**Toy six-wheel space rover with microscope, magnetic crane, grabber, specimen slide and canister**

**Who and why**
- Children from three years who like collecting and looking at things. Parents want one toy that drives, picks up and magnifies.
- The child moves everything by hand. Only the microscope's lamp uses electricity.

**What it must do**
- Roll on floors and carpet edges, with at least 8 mm free under the belly.
- Crane: lift 30 g from the floor, 80 mm or more out from the rover's side, and stay where it is put.
- Microscope: 3x, with focusing and a lit specimen slide that finds its own place.
- Grabber: take objects up to 35 mm wide and store on the rover.
- Cab: open, with a seat inside.

**Limits**
- With the crane and loose tools off, 190 x 130 x 145 mm at any microscope position, for the gift carton.
- Rover and loose tools together: 450 g at most.
- Lamp: 4.5 V, 0.06 W, from three LR44 cells (11.6 x 5.4 mm each); 6 hours a set.

**Rough handling, indoors**
- 50 N pressed down over the wheels.
- 30 N sideways, forward or back at the cab roof, with the rover held.
- 10 N at the eyepiece, a 20 N tug along the crane, and a 30 N squeeze on the grabber.
- Drops from a 0.75 m table.
- EN 71-1 and EN 62115, including the rules on magnets and button cells.

**Business**
- 100,000 sets a year.
- Factory cost: 7 euros a set.
- The maker is a toy moulder with hand assembly. It has no paint line, and operators can't place loose inserts in a mould at every shot.

---

## What a child's hand asks of it

x points forward, y left and z up from the floor; the middle wheels stand at x = 0.

- **Press, 50 N.** Six wheels on a stiff chassis never share evenly, so I let two carry it: 25 N each.
- **Push, 30 N at the roof.** The rover would roll away or tip first, so this counts only when it is held.
- **Crane.** 30 g plus a magnet head of about 9 g, at full reach. Arm and boom add an estimated 37 g.

## Where everything goes

The microscope needs a lamp and slide below it, so it takes the rear deck. The cab takes the front, and the crane its roof. The lamp and cells fill the rear of the belly; the grabber docks in the front of it.

| Choice | Taken | Rejected, and why |
|---|---|---|
| Axles | six short ones | three through axles, at z = 19.3: two would cross the dock, one the cell bay |
| Boom | three stages, 72 to 136 mm from elbow to cord eye | fixed boom: reaching 80 mm beyond the side takes about 109 mm, which, folded and level, stands some 32 mm past the nose |
| Microscope | tilts 69 degrees | fixed upright: it stands in the way of the crane's winch end |
| Canopy hinge | under the nose | at the roof: the crane's turntable sits there |

## Wheels that take a lean

Tyres are 38.6 mm across at a pitch of 40.5 mm. That leaves 1.9 mm between them and 11 mm under the belly.

The load acts 4.1 mm outside the chassis boss. Bending is 25 x 4.1 = 103 N mm, and on a 3 mm axle (2.65 mm³) that is 39 MPa. ABS yields at about 40 MPa, so the axle is steel, headed from wire. The boss, 7 mm outside and 3.2 mm inside, sees 25 x 11.1 / 32 = 9 MPa at the side wall and can stay ABS.

Each axle goes out through its boss from inside. Its knurled end is pressed to the floor of a blind hub, which sets the end float. Moulding the hub round it would need an insert placed at every shot.

## A crane that stays put

With the arm forward and the boom level, the cord eye is 39 cos 44.5° + 136 = 164 mm from the slew axis. I put the whole 76 g at that lever, which overstates the load.

| Axis | Needed | Holding, estimated |
|---|---|---|
| Slew, floor tilted 10° | 0.02 N m | 0.06 N m, two foam pads |
| Shoulder | 0.076 x 9.81 x 0.164 = 0.12 N m | 0.33 N m, rubber washers and a click pin |
| Elbow | 0.061 x 9.81 x 0.137 = 0.08 N m | 0.24 N m, rubber washers |
| Boom stages, pointing up | 2 x 0.38 N from load and cord, plus their weight: under 1 N | 3 N each, foam pads |
| Winch | 0.38 N x 6.8 mm = 0.003 N m | 0.05 N m, two rubber rings |

Clicks alone would hold the joints only in steps; friction holds anywhere. The stages slide at 3 N so that a pull draws the boom out before the joints turn: 3 N x 16.5 mm is 0.05 N m at the elbow, and 3 N x 56 mm is at most 0.17 N m at the shoulder.

The drum sits in the boom, so folding the joints doesn't change the cord's length. Five turns hold 5 x 2π x 6.8 = 214 mm. Reaching the floor from full reach takes about 148 mm, including 33 mm for the stages.

The crane plugs into the roof. A stiff 12 mm peg takes the moment in its socket, and two barbed tongues only keep it in.

Sideways, the 76 g acts 116 mm outside the tyre line: 0.076 x 0.116 = 0.0088 kg m. The other 279 g holds it down with 0.279 x 0.0476 = 0.0133 kg m, so the rover doesn't tip to that side.

## A magnet that is shut in

Neodymium would cost more and grip harder. A 15 x 5 mm ferrite disc is estimated to let go of steel at 2.4 N, below the rover's 3.2 N weight. It is glued in and closed by a welded lid inside a welded case. The case, 34.8 mm across, can't enter the 31.7 mm small-parts cylinder. The bare magnet can, and at roughly 1 kG on its face its flux index is about 1² x 177 = 177 kG²mm², where EN 71-1 allows less than 50. So the welds must keep it in through the standard's drop, torque and pull tests, or be made stronger.

## Seeing the specimen

3x needs a focal length of 250 / 3 = 83 mm. With the tube upright, the lens is 77 to 85 mm above the slide's floor over the 8 mm of focus, so 83 mm lies inside the travel. One trunnion sleeve serves both motions: it tilts in two brackets, and the tube slides on it.

The slide is 54 mm wide between ribs 55 mm apart. A funnelled mouth leads it in, and an end stop puts its mark over the lamp.

At 0.06 W and 4.5 V the current is 13 mA, set by a 120 ohm resistor on the board, which isn't drawn. The full 0.12 Ah would last 9 hours, but button cells give less at this current, and the lamp dims as they run down. The cell door slides its tongue into a slot and closes with a captive screw.

## A grabber that stores under the belly

Two links and two crossed jaws close from 40 mm on a 7.5 mm trigger stroke. The handle is 56.4 mm wide in a 57.4 mm dock. Its sprung trigger clicks over a lip, so storage needs no extra latch.

## Materials and what the moulds ask

Polystyrene is cheaper than ABS but more brittle in a drop. Polypropylene doesn't take solvent cement. ABS does both jobs, and its clear grade joins to it. Colour goes into the resin, as there is no paint line.

| Pieces | Material | Process | What it asks of the shape |
|---|---|---|---|
| Chassis, cab, canopy, covers, wheels, tools and the other coloured pieces | ABS | injection moulding | draft, cored bosses, walls mostly near 1.8 mm |
| Boom sleeve, tube, ring, handle | ABS | injection moulding | two halves each, so that hollows open |
| Glazing, slide, diffuser | transparent ABS | injection moulding | gates on hidden or edge faces |
| Click pin | acetal | injection moulding | chisel nose that slides over teeth |
| Axles | steel C10C | cold heading | head, rolled knurl |
| Cell contacts | stainless spring steel 301 | stamping | one bent strip |
| Canister disc | steel DC01 | stamping | plain blank |
| Springs | spring steel | coiling | closed ends |
| Drag pads | foam | die cutting | one size at all six places |
| Lamp board | FR4 | circuit board | slides into grooved posts |

At 100,000 a year, slides in the moulds cost less than extra hand work. Closed round cases are ultrasonically welded. The boom sleeve is cemented, because a weld's collapse could pinch the sliding stage.

Bought parts are the lens, magnet, cells, switch, LED, resistor, wire, cord, screws, insert, screw retainer, rubber rings, pads and washers.

## Wires, assembly and service

Four wires join contacts, board and LED. All stay in the lamp box and cross no joint. The crane's cord runs from the drum through three eyes to the head.

1. Build the microscope between its brackets and screw it to the deck from below.
2. Close the canopy on the cab, lower both until the cab's two dowels and the canopy's hinge pins sit in the chassis, and drive four screws from below.
3. Push the axles out and press the wheels on.
4. Close the belly with the wired bottom plate, then fit cells and door.
5. Plug in the crane and tie on the magnet head.

The cells change with a screwdriver. The crane comes off by pinching its tongues inside the cab. Wheels and welded cases are not serviceable.

## Check against the brief

| Target | Verdict |
|---|---|
| 190 x 130 x 145 mm, crane and tools off | met: about 166 x 114.3 x 131 mm; a docked grabber's jaws stand some 40 mm past the nose, so it is packed beside the rover |
| 450 g | estimated 325 + 55 = 380 g; to be weighed |
| 8 mm under the belly | met: 11 mm |
| Lift 30 g | to be tested: 0.29 N needed, and through the canister's cap the magnet holds an estimated 0.3 N, so no margin; bare steel holds better. A steel disc wider than 10 mm or a cap thinner than 1 mm must add some before release |
| 80 mm beyond the side, to the floor | met: 164 - 57 = 107 mm |
| Crane stays put | to be tested; friction estimates exceed every need |
| 3x, focus, slide finds its place | met: 250 / 83 = 3x, 83 mm lies within the 77 to 85 mm of focus, and ribs and end stop place the slide |
| Lamp, 6 hours | to be tested: 9 hours at the cells' full rated capacity, less in practice |
| Grabber 35 mm, stored | met: 40 mm, docked |
| Opening cab with seat | met: the canopy swings 115.5 degrees, down to the floor; the seat is 26 mm wide |
| 50 N press | axle (39 MPa, drawn steel wire yields above 200) and boss (9 of 40 MPa) hold; side wall round the boss to be tested |
| 30 N at the roof | to be tested: pushed forward, about 30 x 69 / 19 / 2 = 54 N on each rear screw; sway about 1.5 mm |
| 10 N at the eyepiece | about 16 MPa on the tilt stops; to be tested |
| 20 N tug, 30 N squeeze, drops | to be tested |
| EN 71-1, EN 62115 | to be tested |
| 7 euros | not costed: parts, moulding and hand work are still to be priced; one main resin, moulded colour, ferrite and foam brakes serve it |

I accept three nuisances. The winch must pay out before the boom is drawn out. The crane must turn aside before the microscope stands up. The open canopy rests its roof on the floor.

design.py (build123d, millimetres) builds the pieces and their assembly, and ends with product, the parts list, where each made piece names the folder of its shop programs. Its other words: bodies: what moves as one, the first standing still; joins: how the copies of a body hold; joints: a tree, each at 0 in the pose drawn; after: joints that move first; flexible: thin and springy; stops: copies that meet at the end of a range; loops: pins that close a linkage; couples: gears, screws, belts and cables; followers: pushed along until they touch; rolls: how it runs on the floor; springs: their two ends; cables: drawn only; order: each copy with the way it comes from, and how far; show: about six seconds of the product at work; along: threaded on before the wire is fixed; beside: lies by the product; in_place: wound, tied or threaded where it sits; carries: the load of its use; yearly: how many are made in a year; spec: the ratings, loads, sizes and flows of such a product; drives: what moves each axis; tools: tool points with their payload. Part 1 of 3:

FILE: design.py
"""Six-wheel toy space rover with microscope, magnetic crane, grabber, specimen slide and canister.

x points forward, y to the rover's left, z up; the middle wheels stand at x = 0.
"""

from functools import cache
from math import copysign, cos, dist, radians, sin, tan

from build123d import *


# Mouldings
WALL = 1.8
DRAFT = 1.0
FIT_DRAFT = 0.6  # on tall bosses and on faces that slide
CUT = Mode.SUBTRACT
SIDES = (1, -1)
RIDGE_H, RIDGE_W = 0.35, 0.6  # energy director of each ultrasonic weld, drawn sunk in the face that it melts into

# Tapping screws: 2.6 in the body, 2.2 in the tools
BIG_PILOT, BIG_CLEAR, BIG_WELL, BIG_BOSS = 2.1, 2.9, 5.5, 5.4
SMALL_PILOT, SMALL_CLEAR, SMALL_WELL, SMALL_BOSS = 1.75, 2.45, 4.7, 4.8

# Rubber holds the canopy, the shoulder and the elbow
PAD_D, PAD_T, CATCH_SQUEEZE = 4, 1.5, 0.35
WASHER_D, WASHER_T, WASHER_SQUEEZE, FORK_LEAD = 7.2, 1.5, 0.33, 0.5  # 0.24 N m a pair

# Microcellular PU foam, 0.12 MPa at 30%, holds what a fingertip moves: a pad presses with 2 to 3.4 N over the play and scatter of its joint.
# Each boom stage slides at about 3 N, the focus at 5 N, and the crane slews at 0.06 N m.
DRAG_L, DRAG_W, DRAG_T, DRAG_R, DRAG_SQUEEZE = 7, 4, 2, 1, 0.6
DRAG_ROOM = DRAG_T - DRAG_SQUEEZE

# Wheels, about z with the outer face up
WIDTH = 114.3
AXLE_PITCH = 40.5
AXLES = (-AXLE_PITCH, 0, AXLE_PITCH)
TYRE_R, TYRE_HALF, TYRE_SEAM, TYRE_CROWN, TYRE_SHOULDER = 19.3, 8.8, 16.1, 1.2, 7.4
TYRE_BORE, BACK_FACE, BACK_SEAT = 15, -8.1, -6.6  # the wheel back is welded on a ledge in the tyre
TRACK = 47.6
TREAD_COUNT, TREAD_LENGTH, TREAD_DEPTH, TREAD_RIB = 10, 4.8, 0.9, 0.9
HUB_R, HUB_BAR, HUB_SEAT = 12.3, 6.4, 6.5
HUB_TURN = [-40, 53, 10, 20, 65, 100]
AXLE_D, AXLE_LENGTH, AXLE_HEAD_D, AXLE_HEAD_T = 3, 16, 5.5, 1.2
AXLE_SEAT, AXLE_BOSS_END, AXLE_KNURL, AXLE_HOLE = 34.4, 43.5, (10, 15.4), 3.2  # a tyre sways by 0.2, with 1.9 to the next
HUB_FACE, HUB_FLOOR = AXLE_BOSS_END + 0.4 - TRACK, AXLE_SEAT + AXLE_LENGTH - TRACK

# Chassis
BELLY, DECK, STEP = 11, 43, 32.3
HALF_LENGTH, HALF_WIDTH = 52.7, 36.5
STEP_EDGE = [(34.5, DECK), (37, STEP), (50.3, STEP), (53, 28.8)]
SLOT_HALF, SLOT_TOP, SLOT_RIB_Z = 28, 37.4, 36.8
DOCK_HALF, DOCK_REAR, DOCK_TOP = 28.7, -3.8, 25.6
DOCK_BOSS = (19.5, 34, 19.5)
DOCK_LIP, LIP_HALF, LIP_RAMP = (17.6, 14.8), 12, 30  # the grabber's sprung trigger clicks over it with 8 N
DECK_HOLE = (-41.6, -14, 14.4)
PLATE_SCREWS = [(x, s * y) for x, y in ((-9.5, 30), (-46, 31)) for s in SIDES]
DOCK_SCREWS = [(26, s * 23.5) for s in SIDES]
WELL_DEPTH = 2.6
HINGE_X, HINGE_Z, HINGE_R, HINGE_HALF, HINGE_PIN = 60.2, 29.3, 2.9, 22, 3
SADDLE, HINGE_COLLAR = HINGE_PIN + 0.3, 4.6
CANOPY_OPEN, CANOPY_STOP = 115.5, 166.3  # on the floor, and hanging against the chassis' front

# Lamp box
LAMP_FRONT, LAMP_HALF, LAMP_SEAM, LAMP_TOP = -14, 27.7, 19.5, 30
LAMP_SCREWS = [(-46, -3.5), (-19.5, 21.5)]
LEAF_Y, LEAF_W, PIP_H = 23.4, 3, 1.2  # two leaves click into the slide with 3 N and let it go at 4 N
BUTTON_Y, BUTTON_D, BUTTON_OUT = 9, 6.4, 2.4
DIFFUSER_D, LED_Z = 20, 18
BOARD_X, BOARD_W, BOARD_H, BOARD_T = -39.8, 22, 13.4, 1.2
BOARD_PADS = {"plus": (-7, 3), "minus": (-7, -3), "anode": (7, 3), "cathode": (7, -3)}
SWITCH_W, SWITCH_H, SWITCH_OUT, SWITCH_STEM, SWITCH_TRAVEL, SWITCH_PIN, SWITCH_ROW = 5.8, 7, 10, 2.8, 2, 2, 4.5
CELL_D, CELL_T = 11.6, 5.4  # IEC LR44
BAY_X, BAY_Y, BAY_Z, BAY_HALF, BAY_TOP, BAY_ROOF = -35, -16.5, 19.4, 10.6, 25.3, 1.3
DOOR, DOOR_SLIDE = (-47.4, -16.6, 7.8), 1.6
DOOR_SCREW_X, DOOR_SEAT, DOOR_WEB_Z, DOOR_BOSS_Z = -20.4, 13.4, 14.8, 15.3
DOOR_SCREW_D, DOOR_SCREW_L, DOOR_THREAD, DOOR_WAIST, DOOR_CLEAR = 2.5, 12, 4, 1.8, 2.8
RETAINER_D, RETAINER_T, INSERT_D, INSERT_L = 4.8, 0.3, 3.5, 4
INSERT_TOP, DOOR_SLOT_TOP = DOOR_SEAT + DOOR_SCREW_L, DOOR_BOSS_Z + DOOR_THREAD + 0.5
CONTACT_T, CONTACT_W, CONTACT_TAG, CONTACT_BEND = 0.2, 5, 4, 0.8

# Cab and canopy: corners as (x, y, z) on the left side, profiles as (x, z)
ROOF = 101
SEAM = [(33.5, 26.8, ROOF), (38, 36.1, 62), (57.5, 28.4, STEP)]
CAB_BACK = [(18.2, ROOF), (7.6, 70.8), (29.3, DECK)]
NOSE = [(58, ROOF - 0.3), (77.2, 56.7), (65.6, STEP)]
CAB_FLARE, CANOPY_FLARE, ROOM_FLARE = (-0.03, 0.06), (-0.05, -0.012), (0.018, 0.06)  # mm wider per mm forward, above and below the waist
UNDER_CANOPY = [(50, STEP - 0.15), (HINGE_X + 4, STEP), (80, STEP + 0.2), (80, 0), (50, 0)]
SEAM_GAP, PANE_T, PANE_GAP, CAB_WALL = 0.15, 1.2, 0.2, 2.1
WINDSCREEN = [(-22.2, 98.2, 1.5), (22.2, 98.2, 1.5), (30.3, 59.2, 1.5), (-30.3, 59.2, 1.5)]
CHIN_WINDOW = [(-19.6, 52.4, 1.2), (19.6, 52.4, 1.2), (9, 37.2, 1.2), (-9, 37.2, 1.2)]
CHEEK_WINDOW = [(23.8, 52.4, 1), (29.8, 52.4, 1), (24, 36.8, 1), (14.6, 36.8, 1)]
SIDE_WINDOW = [(40, 97.8, 1.2), (54.8, 97.8, 1.5), (70.8, 60, 1.5), (44.4, 64.6, 1.5)]
SILL_WINDOW = [(48.4, 57.6, 0.8), (70.8, 54, 1.5), (63, 35.4, 1.2)]
VENT = {"top rear": (14, 32.8, 77.8), "top front": (31.6, 33, 75.6), "foot": (36, 33.2, 52), "heel": (11.5, 34.6, 70), "ridge rear": (15.6, 38.8, 72.6), "ridge": (29.6, 40.6, 68)}
VENT_OUTLINE = [(14, 77.6, 0.4), (31.8, 75.4, 0.4), (32.8, 63), (36.4, 51.4, 0.4), (33.4, 51.8, 0.4), (11.6, 68.8, 1), (11.6, 70.6, 1)]
VENT_BLEND = 2
VENT_SINK = 0.9
VENT_PEGS = [(22, 71.5), (28.5, 67.5)]
LOUVRE_COUNT, LOUVRE_TOP, LOUVRE_PITCH = 8, 73, 2.4
CATCH_X, CATCH_Z, CATCH_HALF, CATCH_GROOVE = 38.7, 89, 2.3, 0.5
SEAT = (30.5, 54, 13, 47.6)
SEAT_SCREWS, SEAT_SPIGOT = [(46, s * 6) for s in SIDES], 4.6
CAB_SCREWS, CAB_PILOT_TOP = [(31.3, s * 18) for s in SIDES], DECK + 9  # they hold the cab's rear ledge down on the deck
CAB_DOWELS, DOWEL_D = [(43, s * 21) for s in SIDES], 3

# Microscope, about z from its pivot toward the eye
SCOPE_X, SCOPE_Z, SCOPE_LEAN, FOCUS_TRAVEL = -29, 70.8, 69, 8
TUBE_R, TUBE_BORE, TUBE_TIP, TUBE_CONE, TUBE_TOP = 16, 13.8, -24, -14, 46.6
RING_R, RING_FOOT, RING_RIBS, RING_SCREW_Y, RING_SCREW_Z = 17.4, 37.6, 8, 13.3, 44.2
EYECUP_R, EYECUP_BORE, EYECUP_TOP, NECK_R = 14.4, 7, 58.6, 9.4
LENS_D, LENS_Z, LENS_EDGE, LENS_BULGE = 16, 45, 1.6, 0.3  # f = 83 mm gives 3x
TRUNNION_D, SHOE, SLEEVE_ENDS, SPIGOT_Y = 5.2, (-6.6, 4.6), (-12, 14), (19.3, 21.1)
KEY_W, KEY_R = 3.2, 4.6
BRACKET_IN, BRACKET_RIB, BRACKET_OUT, BRACKET_FOOT = 16.5, 23.6, 33.5, 51.4
BRACKET_BASE = [(-47.4, DECK - 1), (-43.5, BRACKET_FOOT, 0.8), (1, BRACKET_FOOT, 0.8), (1, DECK - 1)]
BRACKET_FRAME = [(-44.2, 49.5), (-34.8, 74.9, 0.8), (-23.2, 74.9, 0.8), (0.4, 51), (0.4, 49.5)]
BRACKET_POCKETS = [[(-41.5, 51.5), (-35.6, 67.4, 0.5), (-21, 67.4, 0.5), (-18.6, 65.4), (-24.4, 51.5)], [(-22.4, 51.5), (-17, 64.8, 0.5), (-3.2, 51.5)]]
BRACKET_TOP_POCKET = [(-35.2, 69), (-33.6, 73.3, 0.4), (-23.9, 73.3, 0.4), (-19.7, 69)]
BRACKET_SCREWS = [(-37, 23.5), (-7, 23.5)]

# Crane: the turntable from the roof, the arm from the shoulder along -x, the boom from the elbow along x
SLEW_X, SHOULDER_Z, DISC_R, DISC_GAP = 33.5, 12.9, 15.3, 0.3
PEG_D, PEG_END, PEG_BARB, SOCKET_DEPTH, SOCKET_WALL, SOCKET_WEB = 12, -15, 0.9, 12, 1.9, 19.4
PEG_SLOT = [(3.9, 0.9, 0.6), (3.9, 7.2), (2.5, 7.2), (2.5, 4.1, 0.3)]  # half of the U round each snap tongue
SLEW_PADS, SLEW_PAD_SINK = [(SLEW_X, s * 10.5) for s in SIDES], 0.9
LUG_R, LUG_HALF, TOOTH_PITCH, TOOTH_DEPTH = 7.5, 3.2, 15, 0.7
ARM_LENGTH, ARM_RISE, ARM_HALF = 39, 8.5, 12.2
SHOULDER_SEAT, ELBOW_SEAT = 6.8, 9
ARM_OUTLINE = [(-39.1, 4.8, 2.5), (3.6, 8.9, 1.2), (8, -0.1, 3), (5.4, -5.8, 2), (-40.9, -4.1, 3), (-43.3, 0.9, 3)]
ARM_POCKETS = [[(-38.5, 3.4, 1.5), (-32.1, 4.1, 0.5), (-32, -3.1, 0.5), (-40, -2.7, 2), (-41.7, 0.8, 2)],
               [(-30.7, 4.2, 0.5), (-8.6, 6.3, 0.5), (-8.1, -3.8, 0.5), (-30.6, -3.2, 0.5)],
               [(-7.2, 6.5, 0.5), (2.8, 7.5, 1), (6.5, -0.1, 2), (4.6, -4.4, 1), (-6.7, -3.9, 0.5)]]
CLICK_W, CLICK_SEAT, CLICK_BORE_END = 4.5, 14.8, 24.3
BOOM_RISE, BOOM_Z = 23, 16.5
SLEEVE_HALF, SLEEVE_HIGH, COLLAR, COLLAR_HALF, COLLAR_HIGH = 6.8, 8.1, (50, 57.2), 8.3, 9.8
KNUCKLE_HALF, KNUCKLE_R = 4.7, 4.8
SHOULDER_WASHER_Y = LUG_HALF + 0.23 + WASHER_SQUEEZE - WASHER_T
ELBOW_WASHER_Y = KNUCKLE_HALF + 0.19 + WASHER_SQUEEZE - WASHER_T
KNUCKLE = [(9.4, 9), (9.4, 0.3), (1.5, -5.2, 3.5), (-5.2, -1.5, 3.5), (-4.6, 9)]
STOP_PIN = (-3.2, 5.5)
SLEEVE_PEGS = [(12, 9.7), (30, 9.7), (30, 23.3), (53.6, 8.8)]
SLEEVE_PAD_X = 53.5
STAGE_HALF, STAGE_REAR, STAGE_COLLAR, STAGE_STEP = 5.2, 27.2, (73.9, 80.2), 62.5
SLEEVE_PAD_Z = BOOM_Z + STAGE_HALF + DRAG_ROOM - 0.1
STAGE_OUT, TIP_OUT, TIP_BARB = 15, 18, 0.9
TIP_HALF, TIP_REAR, TIP_CRANK, TIP_DROP = 2.7, 42.5, 95.4, 11
TIP_PAD_X, TIP_PAD_Y, TIP_FORK_ROOT = 58, 1.55, 53.4
EYE_R, EYE_WIRE, TIP_EYE_R, TIP_EYE_T, TIP_EYE_BORE = 3.1, 1.4, 3.6, 2.8, 3
SLEEVE_EYE, STAGE_EYE, TIP_EYE = (55.4, 29.4), (78.4, 26.6), (103.4, 12.4)
WINCH_X, WINCH_Z, DRUM_R, BARREL_R, DRUM_HALF, DRUM_SQUARE = -2.2, 20.5, 11, 6.4, 4, 5.4
KNOB_R, KNOB_BACK, KNOB_FACE, KNOB_FLOOR, KNOB_TURN, JOURNAL_D = 11.6, 7.3, 15.4, 11, 18, 8
CORD_D, CORD_HOLE, KNOB_SEAT = 0.8, (BARREL_R - 1.3, 0), 7
HEAD_Z, HEAD_R, HEAD_SEAM, HEAD_TOP, HEAD_TURN = 132.8, 17.4, 3, 9.2, -15
LOOP_R, LOOP_WIRE, LOOP_Z, KNOT_TURNS, KNOT_TOP = 3.5, 1.3, HEAD_TOP + 0.6, 3, 4.2
MAGNET_D, MAGNET_T, MAGNET_FLOOR = 15, 5, 1
MAGNET_LID_R, MAGNET_LID_T, MAGNET_LID_Z = 8.8, 1, MAGNET_FLOOR + MAGNET_T + 0.1

# Grabber, from the pivot in its nose, jaws along x
GRABBER_AT = Location((74, 128, 0), (0, 0, -71))
GRIP_T, GRIP_REAR, GRIP_FRONT, GRIP_HALF, GRIP_NOSE = 14, -63.4, -1.2, 28.2, 7
GRIP_WINDOW = (-52, -25.9, 20.1)
GRIP_SCREWS = [(-59, 23.8), (-59, -23.8), (0, 0)]
LINK_LENGTH, LINK_ANGLE, LINK_W, LINK_EYE, LINK_POST, NOSE_POST = 30.4, 64, 6, 6, 4.8, 7
TAIL_LENGTH, TAIL_ANGLE, TAIL_PIN, LINK_SWING = 15, 54, 3, 36
YOKE_HALF, SLOT_SLANT = 1.3, 15  # slanted slots run up to a friction of 0.5
HUB_WAIST, WAIST_FRONT = 9.6, -2.6  # the links' hubs step in where the yoke passes behind them
JAW = [(27.4, 6.8), (26.6, 10), (32.6, 31.1, 1.5), (52.4, 31.1, 1.5), (57.2, 24, 1.5), (54.6, 20, 1.5), (51.2, 20.9, 1.5), (49.2, 24.9, 1), (37.6, 24.9, 1), (31.8, 5.5)]
JAW_POCKETS = [[(28, 9.8), (33.6, 29.7), (36, 29.7), (36, 24.6), (31.4, 8.8)], [(37.4, 26.2), (37.4, 29.8), (51.7, 29.8), (55.6, 24), (54, 21.6), (52.1, 22.1), (50, 26.2)]]
PIVOT_SEAT = 3
TRIGGER_REAR, TRIGGER_FRONT, TRIGGER_WING, TRIGGER_SEAT, FINGERS = -53, -40.4, (-48, -44.4), -45.2, 4
SPRING_SEAT = GRIP_REAR + 1.7

# Specimen slide, from its hinge end along x
SLIDE_AT = Location(Plane((-116, -52, 0), x_dir=(0, 0, 1), z_dir=(cos(radians(-31)), sin(radians(-31)), 0)))
SLIDE_L, SLIDE_HALF, SLIDE_T, SLIDE_FLOOR, SLIDE_RIM, TAB_R, TAB_L = 67, 27, 6.4, 1.5, 1.5, 10, 14
LID_HINGE, LID_HALF, LID_PIN, LID_T = (4.4, 3.8), 19.5, 2.4, 1.3
MARK_L, MARK_W = 11, 1

# Canister
CANISTER_AT = Location((-24, -104.4, 0))
CAN_R, CAN_H, CAN_KNOB, CAN_FOOT = 12, 48.5, 7.4, 3.5
CAN_GROOVES = [24.5 + 2.4 * k for k in range(5)]
DISC_D, DISC_T = 10, 3  # steel under the cap

# Places worked out from the sizes
SLOT_END = SCOPE_X + SLIDE_L / 2  # pushed home, the slide has its middle over the lamp
SHOULDER = Vector(SLEW_X, 0, ROOF + SHOULDER_Z)
ELBOW = (-ARM_LENGTH, 0)
ARM_AT = Location(SHOULDER, (0, ARM_RISE, 0))
BOOM_AT = ARM_AT * Pos(-ARM_LENGTH, 0, 0) * Rot(0, -ARM_RISE - BOOM_RISE, 0)
CLICK_AT = ARM_AT * Rot(0, 180, 0)
SCOPE_AT = Location((SCOPE_X, 0, SCOPE_Z), (0, -SCOPE_LEAN, 0))
BOARD_AT = Location(Plane((BOARD_X + BOARD_T, BUTTON_Y, LAMP_SEAM), x_dir=(0, 1, 0), z_dir=(-1, 0, 0)))
SIDE_PIVOT = (LINK_LENGTH * cos(radians(LINK_ANGLE)), LINK_LENGTH * sin(radians(LINK_ANGLE)))
CROSSING = (2 * SIDE_PIVOT[0], 0)
TAIL = (-TAIL_LENGTH * cos(radians(TAIL_ANGLE)), TAIL_LENGTH * sin(radians(TAIL_ANGLE)))
TAIL_SHUT = (-TAIL_LENGTH * cos(radians(TAIL_ANGLE - LINK_SWING)), TAIL_LENGTH * sin(radians(TAIL_ANGLE - LINK_SWING)))
STROKE = TAIL[0] - TAIL_SHUT[0] + (TAIL[1] - TAIL_SHUT[1]) * tan(radians(SLOT_SLANT))
AXES = {"x": Vector(1, 0, 0), "y": Vector(0, 1, 0), "z": Vector(0, 0, 1)}
ON_FLOOR = (Align.CENTER, Align.CENTER, Align.MIN)


# Sketches and drafted features


def across(axis, at):
    """The sketch plane square to an axis: it takes (y, z), (x, z) or (x, y)."""
    return {"x": Plane.YZ.offset(at), "y": Plane.XZ.offset(-at), "z": Plane.XY.offset(at)}[axis]


def outline(corners, plane=Plane.XY):
    """A closed sketch; a corner's third number is its radius."""
    with BuildSketch(plane) as sketch:
        Polygon(*[c[:2] for c in corners], align=None)
        for u, v, radius in (c for c in corners if len(c) > 2 and c[2]):
            fillet(sketch.vertices().sort_by_distance((u, v, 0))[0], radius)
    return sketch.sketch


def rect(u0, u1, v0, v1, radius=0):
    return [(u0, v0, radius), (u1, v0, radius), (u1, v1, radius), (u0, v1, radius)]


def strip(a, b, width, past=0, radius=0):
    """The corners of a bar from a to b."""
    u, v = ((q - p) / dist(a, b) for p, q in zip(a, b))
    return [(p[0] + e * past * u - s * width / 2 * v, p[1] + e * past * v + s * width / 2 * u, radius) for p, e, s in ((a, -1, 1), (a, -1, -1), (b, 1, -1), (b, 1, 1))]


def handed(corners, side, index=1):
    return [tuple(side * n if k == index else n for k, n in enumerate(c)) for c in corners]


def polar(radius, angle):
    return radius * cos(radians(angle)), radius * sin(radians(angle))


def drawn(axis, start, end, corners, slope=DRAFT, edge=0):
    """An extrusion that narrows from start to end by the draft, with its far edge rounded."""
    plane, way = across(axis, start), AXES[axis] * copysign(1, end - start)
    with BuildPart() as feature:
        extrude(outline(corners, plane), abs(end - start), dir=way)
        if slope:
            draft([f for f in feature.faces() if abs(f.normal_at().dot(way)) < 0.5], Plane(plane.origin, z_dir=way), slope)
        if edge:
            fillet(feature.faces().sort_by(Axis(plane.origin, way))[-1].edges(), edge)
    return feature.part


def prism(axis, start, end, corners, mode=Mode.ADD, slope=DRAFT, edge=0):
    add(drawn(axis, start, end, corners, slope, edge), mode=mode)


def post(axis, start, end, at, d, mode=Mode.ADD, slope=DRAFT):
    """A round boss or cored hole of diameter d at its start."""
    length = abs(end - start)
    with Locations(Plane(across(axis, start).from_local_coords(at), z_dir=AXES[axis] * copysign(1, end - start))):
        if slope:
            Cone(d / 2, d / 2 - length * sin(radians(slope)), length, align=ON_FLOOR, mode=mode)
        else:
            Cylinder(d / 2, length, align=ON_FLOOR, mode=mode)


def hole(axis, start, end, at, d):
    post(axis, start, end, at, d, CUT, 0)


def turned(profile, at=Location(), mode=Mode.ADD):
    """A body of revolution from corners (radius, height)."""
    plane = Plane(at)
    revolve(outline(profile, Plane(plane.origin, x_dir=plane.x_dir, z_dir=-plane.y_dir)), Axis(plane.origin, plane.z_dir), mode=mode)


def ridge(radius, height, way=1):
    """The corners of an energy director on a turned face, from the inside outward."""
    return [(radius - RIDGE_W / 2, height), (radius, height + way * RIDGE_H), (radius + RIDGE_W / 2, height)]


def patch(u, v, long, wide, play=0.1):
    """The corners of the recess for a foam pad."""
    return rect(u - long / 2 - play, u + long / 2 + play, v - wide / 2 - play, v + wide / 2 + play, DRAG_R)


def hoop(at, radius, wire):
    with Locations(at):
        Torus(radius, wire)


def both_ways(corners, half, mode=Mode.ADD, slope=DRAFT, edge=0):
    """An extrusion along y, drafted to each side of the parting at y = 0."""
    left = drawn("y", 0, half, corners, slope, edge)
    add(left.fuse(left.mirror(Plane.XZ)), mode=mode)


def screw_boss(at, end, root, depth, pilot=BIG_PILOT, d=BIG_BOSS):
    """A boss along z with its pilot hole, which opens at the end."""
    post("z", end, root, at, d, slope=-FIT_DRAFT)
    post("z", end, end + copysign(depth, root - end), at, pilot + 0.08, CUT, 0.55)


def screw_well(at, face, depth=WELL_DEPTH, well=BIG_WELL, clear=BIG_CLEAR):
    """A sunk seat for a screw head that comes from below."""
    post("z", face + 1, face + depth + WALL, at, well + 2.4)
    hole("z", face, face + depth, at, well)
    hole("z", face, face + depth + WALL, at, clear)


# Wheels


def make_tyre():
    shoulder = TYRE_R - TYRE_CROWN
    with BuildPart() as tyre:
        with BuildSketch(Plane.XZ) as section:
            with BuildLine():
                ThreePointArc((shoulder, -TYRE_SHOULDER), (TYRE_R, 0), (shoulder, TYRE_SHOULDER))
                Polyline((shoulder, TYRE_SHOULDER), (HUB_R + 0.1, TYRE_HALF - 0.2), (HUB_R + 0.1, HUB_SEAT), (TYRE_BORE - 0.7, HUB_SEAT),
                         (TYRE_BORE - 0.2, HUB_SEAT - 1.2), (TYRE_BORE, BACK_SEAT), (TYRE_SEAM, BACK_SEAT), (TYRE_SEAM + 0.05, BACK_FACE), (shoulder, -TYRE_SHOULDER))
            make_face()
            fillet([v for v in section.vertices() if v.X > TYRE_R - 2], 1.8)
        revolve(axis=Axis.Z)
        floor = TYRE_R - TREAD_DEPTH
        pockets = [drawn("z", s * TREAD_RIB / 2, s * TYRE_HALF, rect(floor, TYRE_R + 2, -TREAD_LENGTH / 2, TREAD_LENGTH / 2), -DRAFT) for s in SIDES]
        with PolarLocations(0, TREAD_COUNT):
            add(pockets, mode=CUT)
    return tyre.part


def make_hub_cap():
    crown = WIDTH / 2 - TRACK
    with BuildPart() as cap:
        turned([(0, 7.2), (3.4, 7.2, 2), (4.8, 5), (9.4, 5.3, 2.5), (HUB_R - 1.2, TYRE_HALF, 0.45), (HUB_R - 0.05, TYRE_HALF, 0.45), (HUB_R, HUB_SEAT),
                *ridge(HUB_R + 1, HUB_SEAT), (HUB_R + 1.8, HUB_SEAT), (HUB_R + 1.8, HUB_SEAT - 1.3), (HUB_R - 0.6, HUB_SEAT - 1.3), (10.2, 3.8), (4, 3.6), (2.8, 5.8), (0, 5.8)])
        with BuildPart():
            with BuildSketch(Plane.XZ):
                with BuildLine():
                    ThreePointArc((-HUB_R, 6.8), (0, crown), (HUB_R, 6.8))
                    Polyline((HUB_R, 6.8), (HUB_R, 4.6), (-HUB_R, 4.6), (-HUB_R, 6.8))
                make_face()
            extrude(amount=HUB_BAR, both=True)
            prism("z", 4.6, 11, rect(-14, 14, -HUB_BAR / 2, HUB_BAR / 2), Mode.INTERSECT, 3)
            fillet([e for e in edges() if e.center().Z > crown - 0.5], 0.6)
            post("z", 4.6, 11, (0, 0), 2 * HUB_R - 1.4, Mode.INTERSECT)
        prism("y", -1.7, 1.7, [(-9.4, 3), (-9, 6.4), (0, crown - 1.2, 25), (9, 6.4), (9.4, 3)], CUT, 0)
        draft([f for f in cap.faces().filter_by(GeomType.PLANE) if abs(abs(f.center().Y) - 1.7) < 0.01], Plane.XY.offset(3.6), -DRAFT)
    return cap.part


def make_wheel_back():
    """Its spigot centres it in the tyre and its flange is welded on the ledge; the axle is pressed to the floor of its hub."""
    rim, spigot, top = TYRE_SEAM - 0.05, TYRE_BORE - 0.05, HUB_FLOOR + 1.3
    with BuildPart() as back:
        turned([(AXLE_D / 2 + 0.3, HUB_FACE), (4.2, HUB_FACE), (5, -TYRE_HALF), (11, -TYRE_HALF), (rim, BACK_FACE), (rim - 0.03, BACK_SEAT), *ridge((rim + TYRE_BORE) / 2, BACK_SEAT)[::-1],
                (spigot, BACK_SEAT), (spigot - 0.05, BACK_SEAT + 1.6), (spigot - 0.3, BACK_SEAT + 2.1), (spigot - 1.2, BACK_SEAT + 2.1), (spigot - 1.4, BACK_SEAT - 0.2), (11, 1.5 - TYRE_HALF), (6.3, 1.5 - TYRE_HALF),
                (5.5, HUB_FACE + 1.5), (3.4, HUB_FACE + 1.5), (3.2, top, 0.6), (0, top), (0, HUB_FLOOR), (AXLE_D / 2 - 0.02, HUB_FLOOR), (AXLE_D / 2 - 0.02, HUB_FACE + 0.5)])
        with PolarLocations(0, 4):
            add(drawn("z", HUB_FACE + 0.5, 2, rect(2.5, 5.3, -0.6, 0.6)))
    return back.part


def make_axle():
    """A headed pin with a rolled knurl; its head bears on z = 0."""
    r = AXLE_D / 2  # the knurl's crests rise to 3.2 and cut into the hub; drawn plain
    with BuildPart() as axle:
        turned([(0, -AXLE_HEAD_T), (AXLE_HEAD_D / 2, -AXLE_HEAD_T, 0.4), (AXLE_HEAD_D / 2, 0, 0.2), (r, 0, 0.2), (r, AXLE_LENGTH - 0.6), (r - 0.3, AXLE_LENGTH), (0, AXLE_LENGTH)])
    return axle.part


# Chassis


@cache
def chassis_body(inset):
    """The outside of the chassis, or with an inset the room in it."""
    (x0, z0), (x1, z1), (x2, z2), (x3, z3) = STEP_EDGE
    with BuildPart() as body:
        prism("z", BELLY, DECK - inset, rect(inset - HALF_LENGTH, HALF_LENGTH - inset, inset - HALF_WIDTH, HALF_WIDTH - inset, 0 if inset else 2))
        step = [(x0 - inset, z0 + 0.01), (x1 - 0.8 * inset, z1 - inset), (x2 - inset / 2, z2 - inset), (x3 - inset / 2, z3 - inset), (60, z3 - inset), (60, z0 + 0.01)]
        prism("y", -40, 40, step, CUT, 0)
        if not inset:
            fillet([e for e in body.faces().sort_by(Axis.Z)[-1].edges()], 1.2)
    return body.part


def hinge_barrel(reach):
    """As (x, z), from the chassis' front to that far ahead of the hinge."""
    return [(51.2, HINGE_Z - HINGE_R), (HINGE_X + reach, HINGE_Z - HINGE_R, HINGE_R - 0.1), (HINGE_X + reach, HINGE_Z + HINGE_R, HINGE_R - 0.1), (49.5, HINGE_Z + HINGE_R), (49.5, 30.6), (51.2, 28.5)]


def make_chassis():
    ceiling = DECK - 1
    with BuildPart() as chassis:
        add(chassis_body(0))
        add(chassis_body(WALL), mode=CUT)
        prism("z", BELLY, DOCK_TOP + 0.2, rect(48, 60, -DOCK_HALF - 0.2, DOCK_HALF + 0.2), CUT, FIT_DRAFT)
        hole_rear, hole_front, hole_half = DECK_HOLE
        prism("z", DECK, DECK - WALL, rect(hole_rear, hole_front, -hole_half, hole_half, 2), CUT)
        # ribs that guide the slide and stop it; the mouth funnels in between them
        for s in SIDES:
            prism("z", ceiling, LAMP_TOP + 0.1, handed([(-52, SLOT_HALF - 0.6), (SLOT_END + 1.4, SLOT_HALF - 0.6), (SLOT_END + 1.4, SLOT_HALF + 0.8), (-45, SLOT_HALF + 0.8), (-45, SLOT_HALF + 2), (-52, SLOT_HALF + 2)], s), slope=FIT_DRAFT)
        mouth = [(-60, SLOT_HALF + 0.4), (-50.6, SLOT_HALF + 0.4), (-47, SLOT_HALF - 0.9)]
        prism("z", BELLY, SLOT_TOP, mouth + handed(mouth[::-1], -1), CUT, FIT_DRAFT)
        for s in SIDES:
            prism("z", ceiling, SLOT_RIB_Z, rect(-51, SLOT_END + 1, s * 17, s * 18.2))
        prism("y", -20, 20, [(-51.2, SLOT_TOP), (-47, SLOT_RIB_Z - 0.1), (-51.2, SLOT_RIB_Z - 0.1)], CUT, 0)
        prism("z", ceiling, LAMP_TOP + 0.1, rect(SLOT_END, SLOT_END + 1.4, -SLOT_HALF, SLOT_HALF), slope=FIT_DRAFT)
        for at in PLATE_SCREWS:
            screw_boss(at, BELLY + WELL_DEPTH + WALL, ceiling, 12, d=4.7)
        for x, y in PLATE_SCREWS[2:]:
            prism("z", ceiling, BELLY + WELL_DEPTH + WALL, rect(x - 2.3, x + 2.3, y + copysign(1.3, y), y + copysign(4.6, y)), slope=FIT_DRAFT)
        for at in DOCK_SCREWS:
            screw_boss(at, DOCK_TOP + WELL_DEPTH + WALL, ceiling, 11.2)
        for s in SIDES:
            for x, y in BRACKET_SCREWS:
                hole("z", DECK, DECK - WALL, (x, s * y), BIG_CLEAR)
            for x in AXLES:
                post("y", s * (HALF_WIDTH - 1), s * AXLE_BOSS_END, (x, TYRE_R), 7)
                hole("y", s * (AXLE_SEAT - 0.5), s * AXLE_BOSS_END, (x, TYRE_R), AXLE_HOLE)
        for at in SEAT_SCREWS:
            hole("z", STEP, STEP - WALL, at, BIG_CLEAR)
        for at in CAB_SCREWS:
            hole("z", DECK, DECK - WALL, at, BIG_CLEAR)
            post("z", DECK - WALL, STEP, at, BIG_WELL - 0.3, CUT, -DRAFT)
        for at in CAB_DOWELS:
            hole("z", STEP, STEP - WALL, at, DOWEL_D + 0.1)
        # the canopy's hinge barrel: a trough with a collar and a saddle for each pin
        prism("y", -HINGE_HALF, HINGE_HALF, hinge_barrel(HINGE_R - 0.5), slope=0)
        for s in SIDES:
            prism("y", s * (HINGE_HALF - HINGE_COLLAR), s * HINGE_HALF, hinge_barrel(HINGE_R), slope=0)
        prism("z", STEP, HINGE_Z - 1.4, rect(53.6, HINGE_X + 0.7, HINGE_COLLAR - HINGE_HALF + 0.2, HINGE_HALF - HINGE_COLLAR - 0.2, 1), CUT)
        for s in SIDES:
            hole("y", s * (HINGE_HALF - 3.4), s * HINGE_HALF, (HINGE_X, HINGE_Z), SADDLE)
            prism("z", HINGE_Z, STEP, rect(HINGE_X - SADDLE / 2, HINGE_X + SADDLE / 2, s * (HINGE_HALF - 3.4), s * (HINGE_HALF + 1)), CUT, -4)
    return chassis.part


def lamp_box(inset):
    return rect(inset - HALF_LENGTH + 0.1, LAMP_FRONT - inset, inset - LAMP_HALF, LAMP_HALF - inset, 0.5)


def lip_window():
    """The room above the dock's lip, up through the roof."""
    (x, z), wall = DOCK_LIP, DOCK_BOSS[0] + 0.3
    return drawn("y", -LIP_HALF, LIP_HALF, [(x - 1, z), (x, z), (wall, z + (wall - x) / tan(radians(LIP_RAMP))), (wall + 0.2, DOCK_TOP + 4), (x - 1.3, DOCK_TOP + 4)], 0)


def make_bottom_plate():
    """Carries the grabber's dock, the lower half of the lamp box and the battery bay."""
    floor, x, y = BELLY + WALL, HALF_LENGTH - WALL - 0.2, HALF_WIDTH - WALL - 0.2
    door_rear, door_front, door_half = DOOR
    boss_rear, boss_front, boss_half = DOCK_BOSS
    lip_x, lip_z = DOCK_LIP
    with BuildPart() as plate:
        prism("z", BELLY, floor, rect(-x, x, -y, y, 0.5))
        prism("z", BELLY, DOCK_TOP + 1.6, rect(DOCK_REAR - 1.6, x, -DOCK_HALF - 1.6, DOCK_HALF + 1.6, 1), slope=FIT_DRAFT)
        prism("z", BELLY, DOCK_TOP, rect(DOCK_REAR, 60, -DOCK_HALF, DOCK_HALF, 4), CUT, FIT_DRAFT)
        prism("z", DOCK_TOP + 0.5, BELLY + 0.3, rect(boss_rear, boss_front, -boss_half, boss_half, 3.6), edge=0.6)
        prism("z", DOCK_TOP + 2, BELLY + 2, rect(boss_rear + 1.8, boss_front - 1.6, 1.6 - boss_half, boss_half - 1.6, 2), CUT)
        # the trigger rides up the lip's lower ramp, and on the upper one its spring draws the grabber to the roof
        with BuildPart():
            prism("y", -LIP_HALF, LIP_HALF, [(boss_rear + 0.7, BELLY + 0.6), (lip_x, lip_z - 0.4), (lip_x, lip_z + 5), (boss_rear + 0.7, lip_z + 5)], slope=0)
            prism("z", lip_z + 5, BELLY, rect(0, boss_front, -LIP_HALF, LIP_HALF), Mode.INTERSECT)
        add(lip_window(), mode=CUT)
        prism("z", BELLY, LAMP_SEAM, lamp_box(0), slope=FIT_DRAFT)
        prism("z", LAMP_SEAM, floor, lamp_box(1.6), CUT)
        hole("x", -HALF_LENGTH, -50, (BUTTON_Y, LAMP_SEAM), BUTTON_D + 0.5)
        # battery bay with the door's recess, a slot for its tongue and a boss for its screw
        prism("z", floor - 0.5, floor + 2, rect(door_rear - 3.8, door_front + 2, BAY_Y - door_half - 1.8, BAY_Y + door_half + 1.4))
        prism("z", floor, BAY_TOP + BAY_ROOF, rect(BAY_X - BAY_HALF - 1.6, BAY_X + BAY_HALF + 1.6, BAY_Y - 7.7, BAY_Y + 7.7, 1))
        prism("z", floor, DOOR_BOSS_Z + 1.5, rect(BAY_X, LAMP_FRONT + 0.7, BAY_Y - 5.2, BAY_Y + 5.2))
        prism("z", floor, LAMP_SEAM, rect(DOOR_SCREW_X, LAMP_FRONT - 0.5, BAY_Y - 3, BAY_Y + 3))
        prism("z", floor, INSERT_TOP - INSERT_L, rect(DOOR_SCREW_X, LAMP_FRONT - 1.8, BAY_Y - 3, BAY_Y + 3))
        post("z", floor, INSERT_TOP, (DOOR_SCREW_X, BAY_Y), 2 * INSERT_D + 0.4)
        prism("z", BELLY, floor, rect(door_rear - 0.2, door_front + 2, BAY_Y - door_half - 0.2, BAY_Y + door_half + 0.2, 1), CUT)
        prism("z", BELLY, BAY_TOP, rect(BAY_X - BAY_HALF - 0.15, BAY_X + BAY_HALF + 0.15, BAY_Y - 6, BAY_Y + 6), CUT, FIT_DRAFT)
        prism("z", floor, floor + 3, rect(door_rear - 2.1, door_rear, BAY_Y - 3.3, BAY_Y + 3.3), CUT, 0)
        prism("z", BELLY, floor + 1.4, rect(door_rear - 0.2, BAY_X - BAY_HALF, BAY_Y - 3.3, BAY_Y + 3.3), CUT)
        prism("z", BELLY, DOOR_BOSS_Z, rect(BAY_X + BAY_HALF, DOOR_SCREW_X + 5.6, BAY_Y - 3.8, BAY_Y + 3.8), CUT)
        # the undone screw's thread slides with the door in a slot; the insert stands on a shoulder above it
        prism("z", DOOR_BOSS_Z - 1, DOOR_SLOT_TOP, strip((DOOR_SCREW_X, BAY_Y), (DOOR_SCREW_X + DOOR_SLIDE, BAY_Y), 3.1, 1.55, 1.5), CUT)
        hole("z", DOOR_SLOT_TOP - 1, INSERT_TOP, (DOOR_SCREW_X, BAY_Y), DOOR_CLEAR)
        hole("z", INSERT_TOP - INSERT_L, INSERT_TOP, (DOOR_SCREW_X, BAY_Y), INSERT_D)
        # each contact is pushed up with its wire soldered on: a funnelled slot for the tag, a window for the joint
        for s in SIDES:
            wall = BAY_X + s * BAY_HALF
            slot = [(0, -0.1), (0.8, -0.1), (CONTACT_T + 0.04, 0.7), (CONTACT_T + 0.04, 2), (0, 2)]
            prism("y", BAY_Y - CONTACT_TAG / 2 - 0.03, BAY_Y + CONTACT_TAG / 2 + 0.03, [(wall - s * u, BAY_TOP + v) for u, v in slot], CUT, 0)
            prism("z", BAY_TOP - 0.1, BAY_TOP + 2, rect(wall, wall - s * 2.2, BAY_Y - 1.2, BAY_Y + 1.2), CUT, 0)
        # grooved posts for the board and a split socket for the LED
        for s in SIDES:
            edge = BUTTON_Y + s * BOARD_W / 2
            prism("z", floor - 0.5, LAMP_SEAM + 3, rect(BOARD_X - 1.6, BOARD_X + BOARD_T + 1.6, edge - s * 1.2, edge + s * 1.6))
            prism("z", floor, LAMP_SEAM + 4, rect(BOARD_X - 0.05, BOARD_X + BOARD_T + 0.05, edge - s * 2, edge + s * 0.1), CUT, -FIT_DRAFT)
        post("z", floor - 0.5, LED_Z + 1.2, (SCOPE_X, 0), 6.6)
        hole("z", LED_Z, LED_Z + 2, (SCOPE_X, 0), 3.9)
        prism("z", floor, LED_Z + 2, rect(SCOPE_X - 0.7, SCOPE_X + 0.7, -4, 4), CUT, -DRAFT)
        for at in PLATE_SCREWS + LAMP_SCREWS:
            screw_well(at, BELLY, well=5.3 if at in PLATE_SCREWS else BIG_WELL)
        for at in DOCK_SCREWS:
            screw_well(at, DOCK_TOP)
        prism("z", BELLY, DECK, [(-x, -y), (x, -y), (x, y), (-x, y), (-x, LAMP_HALF), (-60, LAMP_HALF), (-60, -LAMP_HALF), (-x, -LAMP_HALF)], Mode.INTERSECT, FIT_DRAFT)
    return plate.part


@cache
def lamp_cover_body():
    return drawn("z", LAMP_SEAM, LAMP_TOP, lamp_box(0.1), edge=0.4)


def make_lamp_cover():
    ceiling = LAMP_TOP - 1.6
    with BuildPart() as cover:
        add(lamp_cover_body())
        prism("z", LAMP_SEAM, ceiling, lamp_box(1.6), CUT)
        hole("x", -HALF_LENGTH, -50, (BUTTON_Y, LAMP_SEAM), BUTTON_D + 0.5)
        prism("z", LAMP_TOP, LAMP_TOP - 0.9, rect(-54, LAMP_FRONT + 1, LAMP_HALF - 2.8, LAMP_HALF - 1), CUT, 20)
        hole("z", ceiling, LAMP_TOP, (SCOPE_X, 0), DIFFUSER_D)
        prism("y", -30, 30, [(-HALF_LENGTH, LAMP_TOP - 1.3), (2.5 - HALF_LENGTH, LAMP_TOP + 0.1), (-HALF_LENGTH, LAMP_TOP + 0.1)], CUT, 0)  # leads the slide up
        # each leaf's pip rises into a pocket under the slide's hinge, and is unloaded there
        catch = SLOT_END - SLIDE_RIM + 0.2
        leaf = [(LAMP_FRONT - 1.2, ceiling), (catch, ceiling), (catch, LAMP_TOP), (catch - 1.7, LAMP_TOP + PIP_H), (catch - 2.2, LAMP_TOP + PIP_H), (catch - 4.8, LAMP_TOP), (LAMP_FRONT - 1.2, LAMP_TOP)]
        for s in SIDES:
            near, far = s * (LEAF_Y - LEAF_W / 2), s * (LEAF_Y + LEAF_W / 2)
            prism("y", near, far, leaf, slope=0)
            prism("z", ceiling, LAMP_SEAM, rect(LAMP_FRONT - 1, LAMP_FRONT + 0.3, near, far), slope=FIT_DRAFT)
        for at in LAMP_SCREWS:
            screw_boss(at, BELLY + WELL_DEPTH + WALL, ceiling + 0.5, 12)
        prism("z", ceiling + 0.5, LAMP_SEAM + BOARD_H / 2 + 0.05, rect(BOARD_X - 3, BOARD_X + 4, BUTTON_Y + 4, BUTTON_Y + 5.2))  # holds the board down
    return cover.part


def make_diffuser():
    with BuildPart() as diffuser:
        turned([(0, 1.5), (DIFFUSER_D / 2 - 0.1, 1.5, 0.3), (DIFFUSER_D / 2 - 0.05, 0), *ridge(DIFFUSER_D / 2 + 0.65, 0), (DIFFUSER_D / 2 + 1.3, 0), (DIFFUSER_D / 2 + 1.3, -1.1),
                (DIFFUSER_D / 2 - 1.3, -1.1), (DIFFUSER_D / 2 - 1.5, 0.2), (0, 0.2)])
    return diffuser.part


def make_button():
    """Stands on the switch's stem, whose end is at z = 0; its flange behind the wall keeps it there."""
    top = BOARD_X - SWITCH_OUT + HALF_LENGTH + BUTTON_OUT
    with BuildPart() as button:
        turned([(0, top), (BUTTON_D / 2 - 0.05, top, 0.6), (BUTTON_D / 2, 0.8), (4.4, 0.8), (4.4, -0.7), (0, -0.7)])
        prism("z", -0.7, 0, rect(*[s * (SWITCH_STEM / 2 - 0.025) for s in (-1, 1, -1, 1)]), CUT, 0)
        post("z", 0, top - 1.4, (0, 0), 2.4, CUT)
    return button.part


def make_battery_door():
    rear, front, half = DOOR
    with BuildPart() as door:
        prism("z", BELLY, BELLY + WALL, rect(rear, front, BAY_Y - half, BAY_Y + half, 1))
        prism("z", BELLY + WALL, BELLY + WALL + 1.2, rect(rear - DOOR_SLIDE, rear + 2, BAY_Y - 3, BAY_Y + 3))
        prism("z", BELLY + 1, BAY_Z - CELL_D / 2, rect(BAY_X - 8, BAY_X + 6.5, BAY_Y - 0.6, BAY_Y + 0.6))
        post("z", BELLY + 1, DOOR_BOSS_Z, (DOOR_SCREW_X, BAY_Y), 7.2)
        hole("z", BELLY, DOOR_SEAT, (DOOR_SCREW_X, BAY_Y), 5.3)
        hole("z", BELLY, DOOR_BOSS_Z, (DOOR_SCREW_X, BAY_Y), DOOR_CLEAR)
        hole("z", DOOR_WEB_Z, DOOR_BOSS_Z, (DOOR_SCREW_X, BAY_Y), RETAINER_D + 0.1)  # the retainer on the screw's waist keeps it in the door
    return door.part

# The leaf as runs of (length, bend after it) from the solder tag down; the longest cells press it in by 1 mm with 3 N.
# Free, its last run flares by 1.7 mm, so the tips stand 0.7 outside the stack.
CONTACT_RUNS = [(2.9, 16), (8.1, -60), (2.6, 0)]
CONTACT_SHOULDER, CONTACT_HOLE = 2.8, (0.8, 2)
CONTACT_BARB = [(CONTACT_TAG / 2, 0), (CONTACT_TAG / 2, 0.5), (CONTACT_TAG / 2 + 0.25, 0.5), (CONTACT_TAG / 2, 1.3),
                (CONTACT_TAG / 2, CONTACT_SHOULDER - 0.8), (CONTACT_TAG / 2 - 0.5, CONTACT_SHOULDER)]  # the tag's edge: a barb that bites into its slot, and a lead-in


def make_contact():
    """A leaf that lies on the bay's end wall at x = 0, with its shoulders under the roof at z = 0."""
    with BuildPart() as contact:
        with BuildSketch(Plane.XZ):
            with BuildLine() as path:
                way, at = Vector(0, -1), Vector(CONTACT_T / 2, CONTACT_SHOULDER)
                for length, bend in CONTACT_RUNS:
                    at = Line(at, at + way * length) @ 1
                    if bend:
                        at = JernArc(at, way, CONTACT_BEND + CONTACT_T / 2, bend) @ 1
                        way = way.rotate(Axis.Z, bend)
            trace(path.line, CONTACT_T)
        extrude(amount=CONTACT_W / 2, both=True)
        for s in SIDES:
            prism("x", -1, 1, handed([*CONTACT_BARB, (CONTACT_BARB[-1][0], 4), (CONTACT_W, 4), (CONTACT_W, 0)], s, 0), CUT, 0)
        hole("x", -1, 1, (0, CONTACT_HOLE[1]), CONTACT_HOLE[0])
    return contact.part


def make_lamp_board():
    with BuildPart() as board:
        with BuildSketch():
            Rectangle(BOARD_W, BOARD_H)
            with GridLocations(SWITCH_PIN, SWITCH_ROW, 3, 2):
                Circle(0.45, mode=CUT)
            with Locations(*BOARD_PADS.values()):
                Circle(0.45, mode=CUT)
        extrude(amount=BOARD_T)
    return board.part


# Cab and canopy


def facet(a, b, way, centre=(40, 0, 68)):
    """The plane through a and b that runs along way, facing out."""
    normal = (Vector(b) - Vector(a)).cross(Vector(way))
    return Plane(a, z_dir=normal * copysign(1, normal.dot(Vector(a) - Vector(centre))))


def side_facets(flare):
    return [facet(*handed((a, b), s), (1, s * rate, 0)) for a, b, rate in zip(SEAM, SEAM[1:], flare) for s in SIDES]


def cross_facets(profile):
    return [facet((a[0], 0, a[-1]), (b[0], 0, b[-1]), (0, 1, 0)) for a, b in zip(profile, profile[1:])]


def faceted(facets, inset=0):
    with BuildPart() as body:
        with Locations((40, 0, 68)):
            Box(160, 160, 160)
        for plane in facets:
            split(bisect_by=plane.offset(-inset), keep=Keep.BOTTOM)
    return body.part


def creases(facets):
    """The edges in which two of the facets meet."""
    return [e for e in edges() if sum(all(abs(p.to_local_coords(e @ t).Z) < 0.001 for t in (0, 1)) for p in facets) == 2]


def ahead_of_seam(gap):
    (x0, _, z0), (x1, _, z1), (x2, _, z2) = SEAM
    return drawn("y", -60, 60, [(x0 + gap, 120), (x0 + gap, z0), (x1 + gap, z1), (x2 + gap, z2), (x2 + gap, 15), (100, 15), (100, 120)], 0)


def step_profile(inset):
    """What the chassis takes up under the cab, as (x, z); its top faces fall forward for draft."""
    (x0, z0), (x1, z1) = STEP_EDGE[:2]
    fall = 0.018 * bool(inset)
    return [(0, z0 + inset + 35 * fall), (x0 + 0.2 + inset, z0 + inset), (x1 + 0.2 + inset, z1 + inset + 22 * fall), (90, z1 + inset - 30 * fall), (90, 0), (0, 0)]


def cab_facets():
    return side_facets(CAB_FLARE) + cross_facets(CAB_BACK) + [Plane.XY.offset(ROOF)]


@cache
def cab_room():
    with BuildPart() as room:
        add(faceted(side_facets(ROOM_FLARE) + cross_facets(CAB_BACK) + cross_facets([(0, ROOF - 0.9), (50, ROOF)]), CAB_WALL))
        prism("y", -60, 60, step_profile(1.6), CUT, 0)
    return room.part


def catch_seat(side):
    """The seat of the pad that the closing glazing wedges over; its z points out."""
    pane = side_facets(CANOPY_FLARE)[side < 0].offset(CATCH_SQUEEZE - PAD_T - WALL - PANE_T)
    return Plane(pane.intersect(Axis((CATCH_X, 0, CATCH_Z), (0, side, 0))), x_dir=(1, side * CANOPY_FLARE[0], 0), z_dir=pane.z_dir)


def catch_lug(side):
    seat = catch_seat(side)
    inner, lean = abs(seat.origin.Y) - 1.7, CATCH_HALF * seat.z_dir.Z
    section = [(inner + lean, CATCH_Z - CATCH_HALF), (28.5, CATCH_Z - CATCH_HALF), (28.5, CATCH_Z + CATCH_HALF), (inner - lean, CATCH_Z + CATCH_HALF)]
    with BuildPart() as lug:
        prism("x", 15, CATCH_X + 3.2, handed(section, side, 0), slope=FIT_DRAFT)
        with BuildPart(mode=CUT):
            with Locations(seat.offset(CATCH_GROOVE)):
                Box(20, 20, 8, align=ON_FLOOR)
            with Locations(seat):
                Box(PAD_D + 0.2, 20, 1, align=ON_FLOOR)
            add(ahead_of_seam(0), mode=Mode.INTERSECT)
    return lug.part


def make_cab():
    with BuildPart() as cab:
        add(faceted(cab_facets() + [Plane.YZ.offset(HINGE_X), Plane((0, 0, STEP - 2), z_dir=(0, 0, -1))]))
        fillet(creases(cab_facets()), 1.3)
        prism("y", -60, 60, step_profile(0), CUT, 0)
        add(ahead_of_seam(0), mode=CUT)
        post("z", ROOF, ROOF - 3, (SLEW_X, 0), 2 * DISC_R, slope=0)
        prism("x", 55, HINGE_X + 1.4, rect(-HINGE_HALF, HINGE_HALF, STEP - 0.2, STEP + 3))
        prism("z", STEP, STEP - 1, rect(50, 70, -30, 30), CUT, 0)
        add(cab_room(), mode=CUT)
        for s in SIDES:
            prism("z", STEP + 0.5, HINGE_Z + SADDLE / 2, rect(HINGE_X - 1.4, HINGE_X + 1.3, s * (HINGE_HALF - 3.1), s * (HINGE_HALF - 0.3)))  # keeps the hinge pin down
            prism("x", 30, 26.4, rect(s * 28.2, s * 29.6, DECK, DECK + 5), slope=0)
            add(catch_lug(s))
            with BuildPart(mode=CUT):
                prism("y", s * 30, s * 42, VENT_OUTLINE, slope=-2.5)
                add(faceted(side_facets(CAB_FLARE), VENT_SINK), mode=CUT)
            for at in VENT_PEGS:
                hole("y", s * 29, s * 40, at, 3.1)
        # the crane's socket, with a cored web behind it
        housing = PEG_D / 2 + SOCKET_WALL
        with BuildPart():
            prism("x", 12, SLEW_X + housing, rect(-housing - 0.25, housing + 0.25, ROOF - SOCKET_DEPTH - 0.2, ROOF - 1), slope=FIT_DRAFT)
            prism("z", ROOF, 80, [(10, -10), (SLEW_X + 2.4, -10), (SLEW_X + housing, -3.2), (SLEW_X + housing, 3.2), (SLEW_X + 2.4, 10), (10, 10)], Mode.INTERSECT, 0)
            split(bisect_by=cross_facets(CAB_BACK)[0].offset(-0.5), keep=Keep.BOTTOM)
        post("z", ROOF, ROOF - SOCKET_DEPTH - 1, (SLEW_X, 0), PEG_D + 0.45, CUT, FIT_DRAFT)
        post("z", ROOF, ROOF - 0.8, (SLEW_X, 0), PEG_D + 1.2, CUT, 35)
        prism("z", ROOF, ROOF - SOCKET_DEPTH + 1.6, rect(SOCKET_WEB, SLEW_X - housing, 1.8 - housing, housing - 1.8, 1.5), CUT)
        for at in SLEW_PADS:
            prism("z", ROOF, ROOF - SLEW_PAD_SINK, patch(*at, DRAG_L, DRAG_W), CUT, 0)
        for at in SEAT_SCREWS:
            hole("z", STEP, STEP + 3, at, SEAT_SPIGOT + 0.1)
        # a boss on the ledge either side of the seat, run back into the rear wall
        for x, y in CAB_SCREWS:
            with BuildPart():
                prism("x", 20, x + BIG_BOSS / 2, rect(y - BIG_BOSS / 2, y + BIG_BOSS / 2, DECK + 0.5, CAB_PILOT_TOP + 1.4, 0.8), slope=FIT_DRAFT)
                split(bisect_by=cross_facets(CAB_BACK)[1].offset(-0.5), keep=Keep.BOTTOM)
            post("z", DECK, CAB_PILOT_TOP, (x, y), BIG_PILOT + 0.08, CUT, 0.55)
        for at in CAB_DOWELS:
            turned([(0, 0.5), (DOWEL_D / 2, 0.5), (DOWEL_D / 2 - 0.04, -WALL), (DOWEL_D / 2 - 0.5, -WALL - 0.8), (0, -WALL - 0.8)], Pos(*at, STEP))
    return cab.part


def make_seat():
    """Cemented into the cab on two spigots, which take the screws that hold the cab's floor down."""
    rear, front, half, top = SEAT
    with BuildPart() as seat:
        prism("z", STEP + 1, top, rect(rear, front, -half, half, 2), edge=1.5)
        prism("z", STEP + 1, top - 1.6, rect(rear + 1.6, front - 1.6, 1.6 - half, half - 1.6), CUT)
        for at in SEAT_SCREWS:
            post("z", STEP + 1, top - 1, at, BIG_BOSS + 0.4, slope=-FIT_DRAFT)
        prism("y", -20, 20, step_profile(1.6), CUT, 0)
        for at in SEAT_SCREWS:
            turned([(0, 0.2), (SEAT_SPIGOT / 2 - 0.3, 0.2), (SEAT_SPIGOT / 2, 0.6), (SEAT_SPIGOT / 2, 3), (0, 3)], Pos(*at, STEP))
            post("z", STEP, STEP + 13, at, BIG_PILOT + 0.08, CUT, 0.55)
    return seat.part


def vent_facets():
    corners = [("top rear", "top front", "ridge"), ("top rear", "ridge rear", "ridge"), ("top rear", "heel", "ridge rear"), ("heel", "ridge rear", "foot"), ("ridge rear", "ridge", "foot"), ("top front", "foot", "ridge")]
    return [facet(VENT[a], VENT[b], Vector(VENT[c]) - Vector(VENT[a]), (25, 33, 68)) for a, b, c in corners]


@cache
def make_left_vent():
    *skin, louvred = vent_facets()
    with BuildPart() as vent:
        add(faceted(skin + [louvred, Plane.XZ.offset(-31)]))
        fillet(creases(skin), VENT_BLEND)
        add(faceted(side_facets(CAB_FLARE), -0.1))
        prism("y", 30, 42, VENT_OUTLINE, Mode.INTERSECT, FIT_DRAFT)
        with BuildPart(mode=CUT):
            for k in range(LOUVRE_COUNT):
                z = LOUVRE_TOP - k * LOUVRE_PITCH
                prism("y", 45, 30, rect(25, 40, z - 0.7, z + 0.7), slope=0)
            split(bisect_by=louvred.offset(-0.8), keep=Keep.TOP)
            add(faceted(side_facets(CAB_FLARE), -0.4), mode=CUT)
        add(faceted(skin + [louvred.offset(-0.8), Plane.XZ.offset(-25)], 1.3), mode=CUT)
        add(faceted(side_facets(CAB_FLARE), VENT_SINK), mode=CUT)
        for at in VENT_PEGS:
            with BuildPart():
                post("y", 32.4, 41, at, 2.9, slope=-FIT_DRAFT)
                add(faceted([*skin[:2], skin[4], louvred], 1), mode=Mode.INTERSECT)
    return vent.part


def make_right_vent():
    with BuildPart() as vent:
        add(mirror(make_left_vent(), Plane.XZ, mode=Mode.PRIVATE))
    return vent.part


def canopy_roof():
    return facet((SEAM[0][0], 0, ROOF), (NOSE[0][0], 0, ROOF - 0.45), (0, 1, 0))


def canopy_facets():
    return side_facets(CANOPY_FLARE) + [canopy_roof()] + cross_facets(NOSE)


def make_canopy():
    knuckle = [(HINGE_X - HINGE_R, HINGE_Z - HINGE_R, HINGE_R - 0.1), (HINGE_X + 2.2, HINGE_Z - HINGE_R, HINGE_R - 0.1), (NOSE[2][0] - 0.4, STEP + 0.6), (SEAM[2][0] + 0.3, STEP + 0.45), (HINGE_X - HINGE_R, STEP - 1.5)]
    with BuildPart() as canopy:
        add(faceted(canopy_facets()))
        fillet(creases(canopy_facets()), 2.4)
        add(faceted(canopy_facets(), WALL), mode=CUT)
        add(ahead_of_seam(SEAM_GAP), mode=Mode.INTERSECT)
        prism("y", -60, 60, UNDER_CANOPY, CUT, 0)
        for window in (WINDSCREEN, CHIN_WINDOW, CHEEK_WINDOW, handed(CHEEK_WINDOW, -1, 0)):
            prism("x", 54, 80, window, CUT, 0)
        for s in SIDES:
            for window in (SIDE_WINDOW, SILL_WINDOW):
                prism("y", s * 23.5, s * 40, window, CUT, 0)
        skin = [f for f in canopy.faces() if any(abs(p.to_local_coords(f.center()).Z) < 0.01 for p in canopy_facets())]
        fillet([e for f in skin for w in f.inner_wires() for e in w.edges()], 0.6)
        post("z", ROOF + 1, ROOF - 4, (SLEW_X, 0), 2 * DISC_R + 0.8, CUT, 0)
        for s in SIDES:
            with BuildPart():
                prism("y", s * (HINGE_HALF + 0.3), s * 28, knuckle, slope=0)
                prism("z", 20, 40, handed([(55, HINGE_HALF + 0.4), (HINGE_X, HINGE_HALF + 0.3), (66, HINGE_HALF + 0.42), (66, 27.6), (HINGE_X, 27.75), (55, 27.65)], s), Mode.INTERSECT, 0)
            post("y", s * (HINGE_HALF + 1), s * (HINGE_HALF - 3), (HINGE_X, HINGE_Z), HINGE_PIN, slope=0)
    return canopy.part


def make_glazing():
    walls, roof = side_facets(CANOPY_FLARE) + cross_facets(NOSE), canopy_roof()
    with BuildPart() as glazing:
        add(faceted(canopy_facets(), WALL))
        add(faceted(walls, WALL + PANE_T), mode=CUT)
        split(bisect_by=roof.offset(-WALL - PANE_GAP), keep=Keep.BOTTOM)  # room under the roof for the gate's stub
        add(ahead_of_seam(0.8), mode=Mode.INTERSECT)
        prism("y", -60, 60, [(50, STEP + 2.2), (80, STEP + 2.8), (80, 0), (50, 0)], CUT, 0)
    return glazing.part
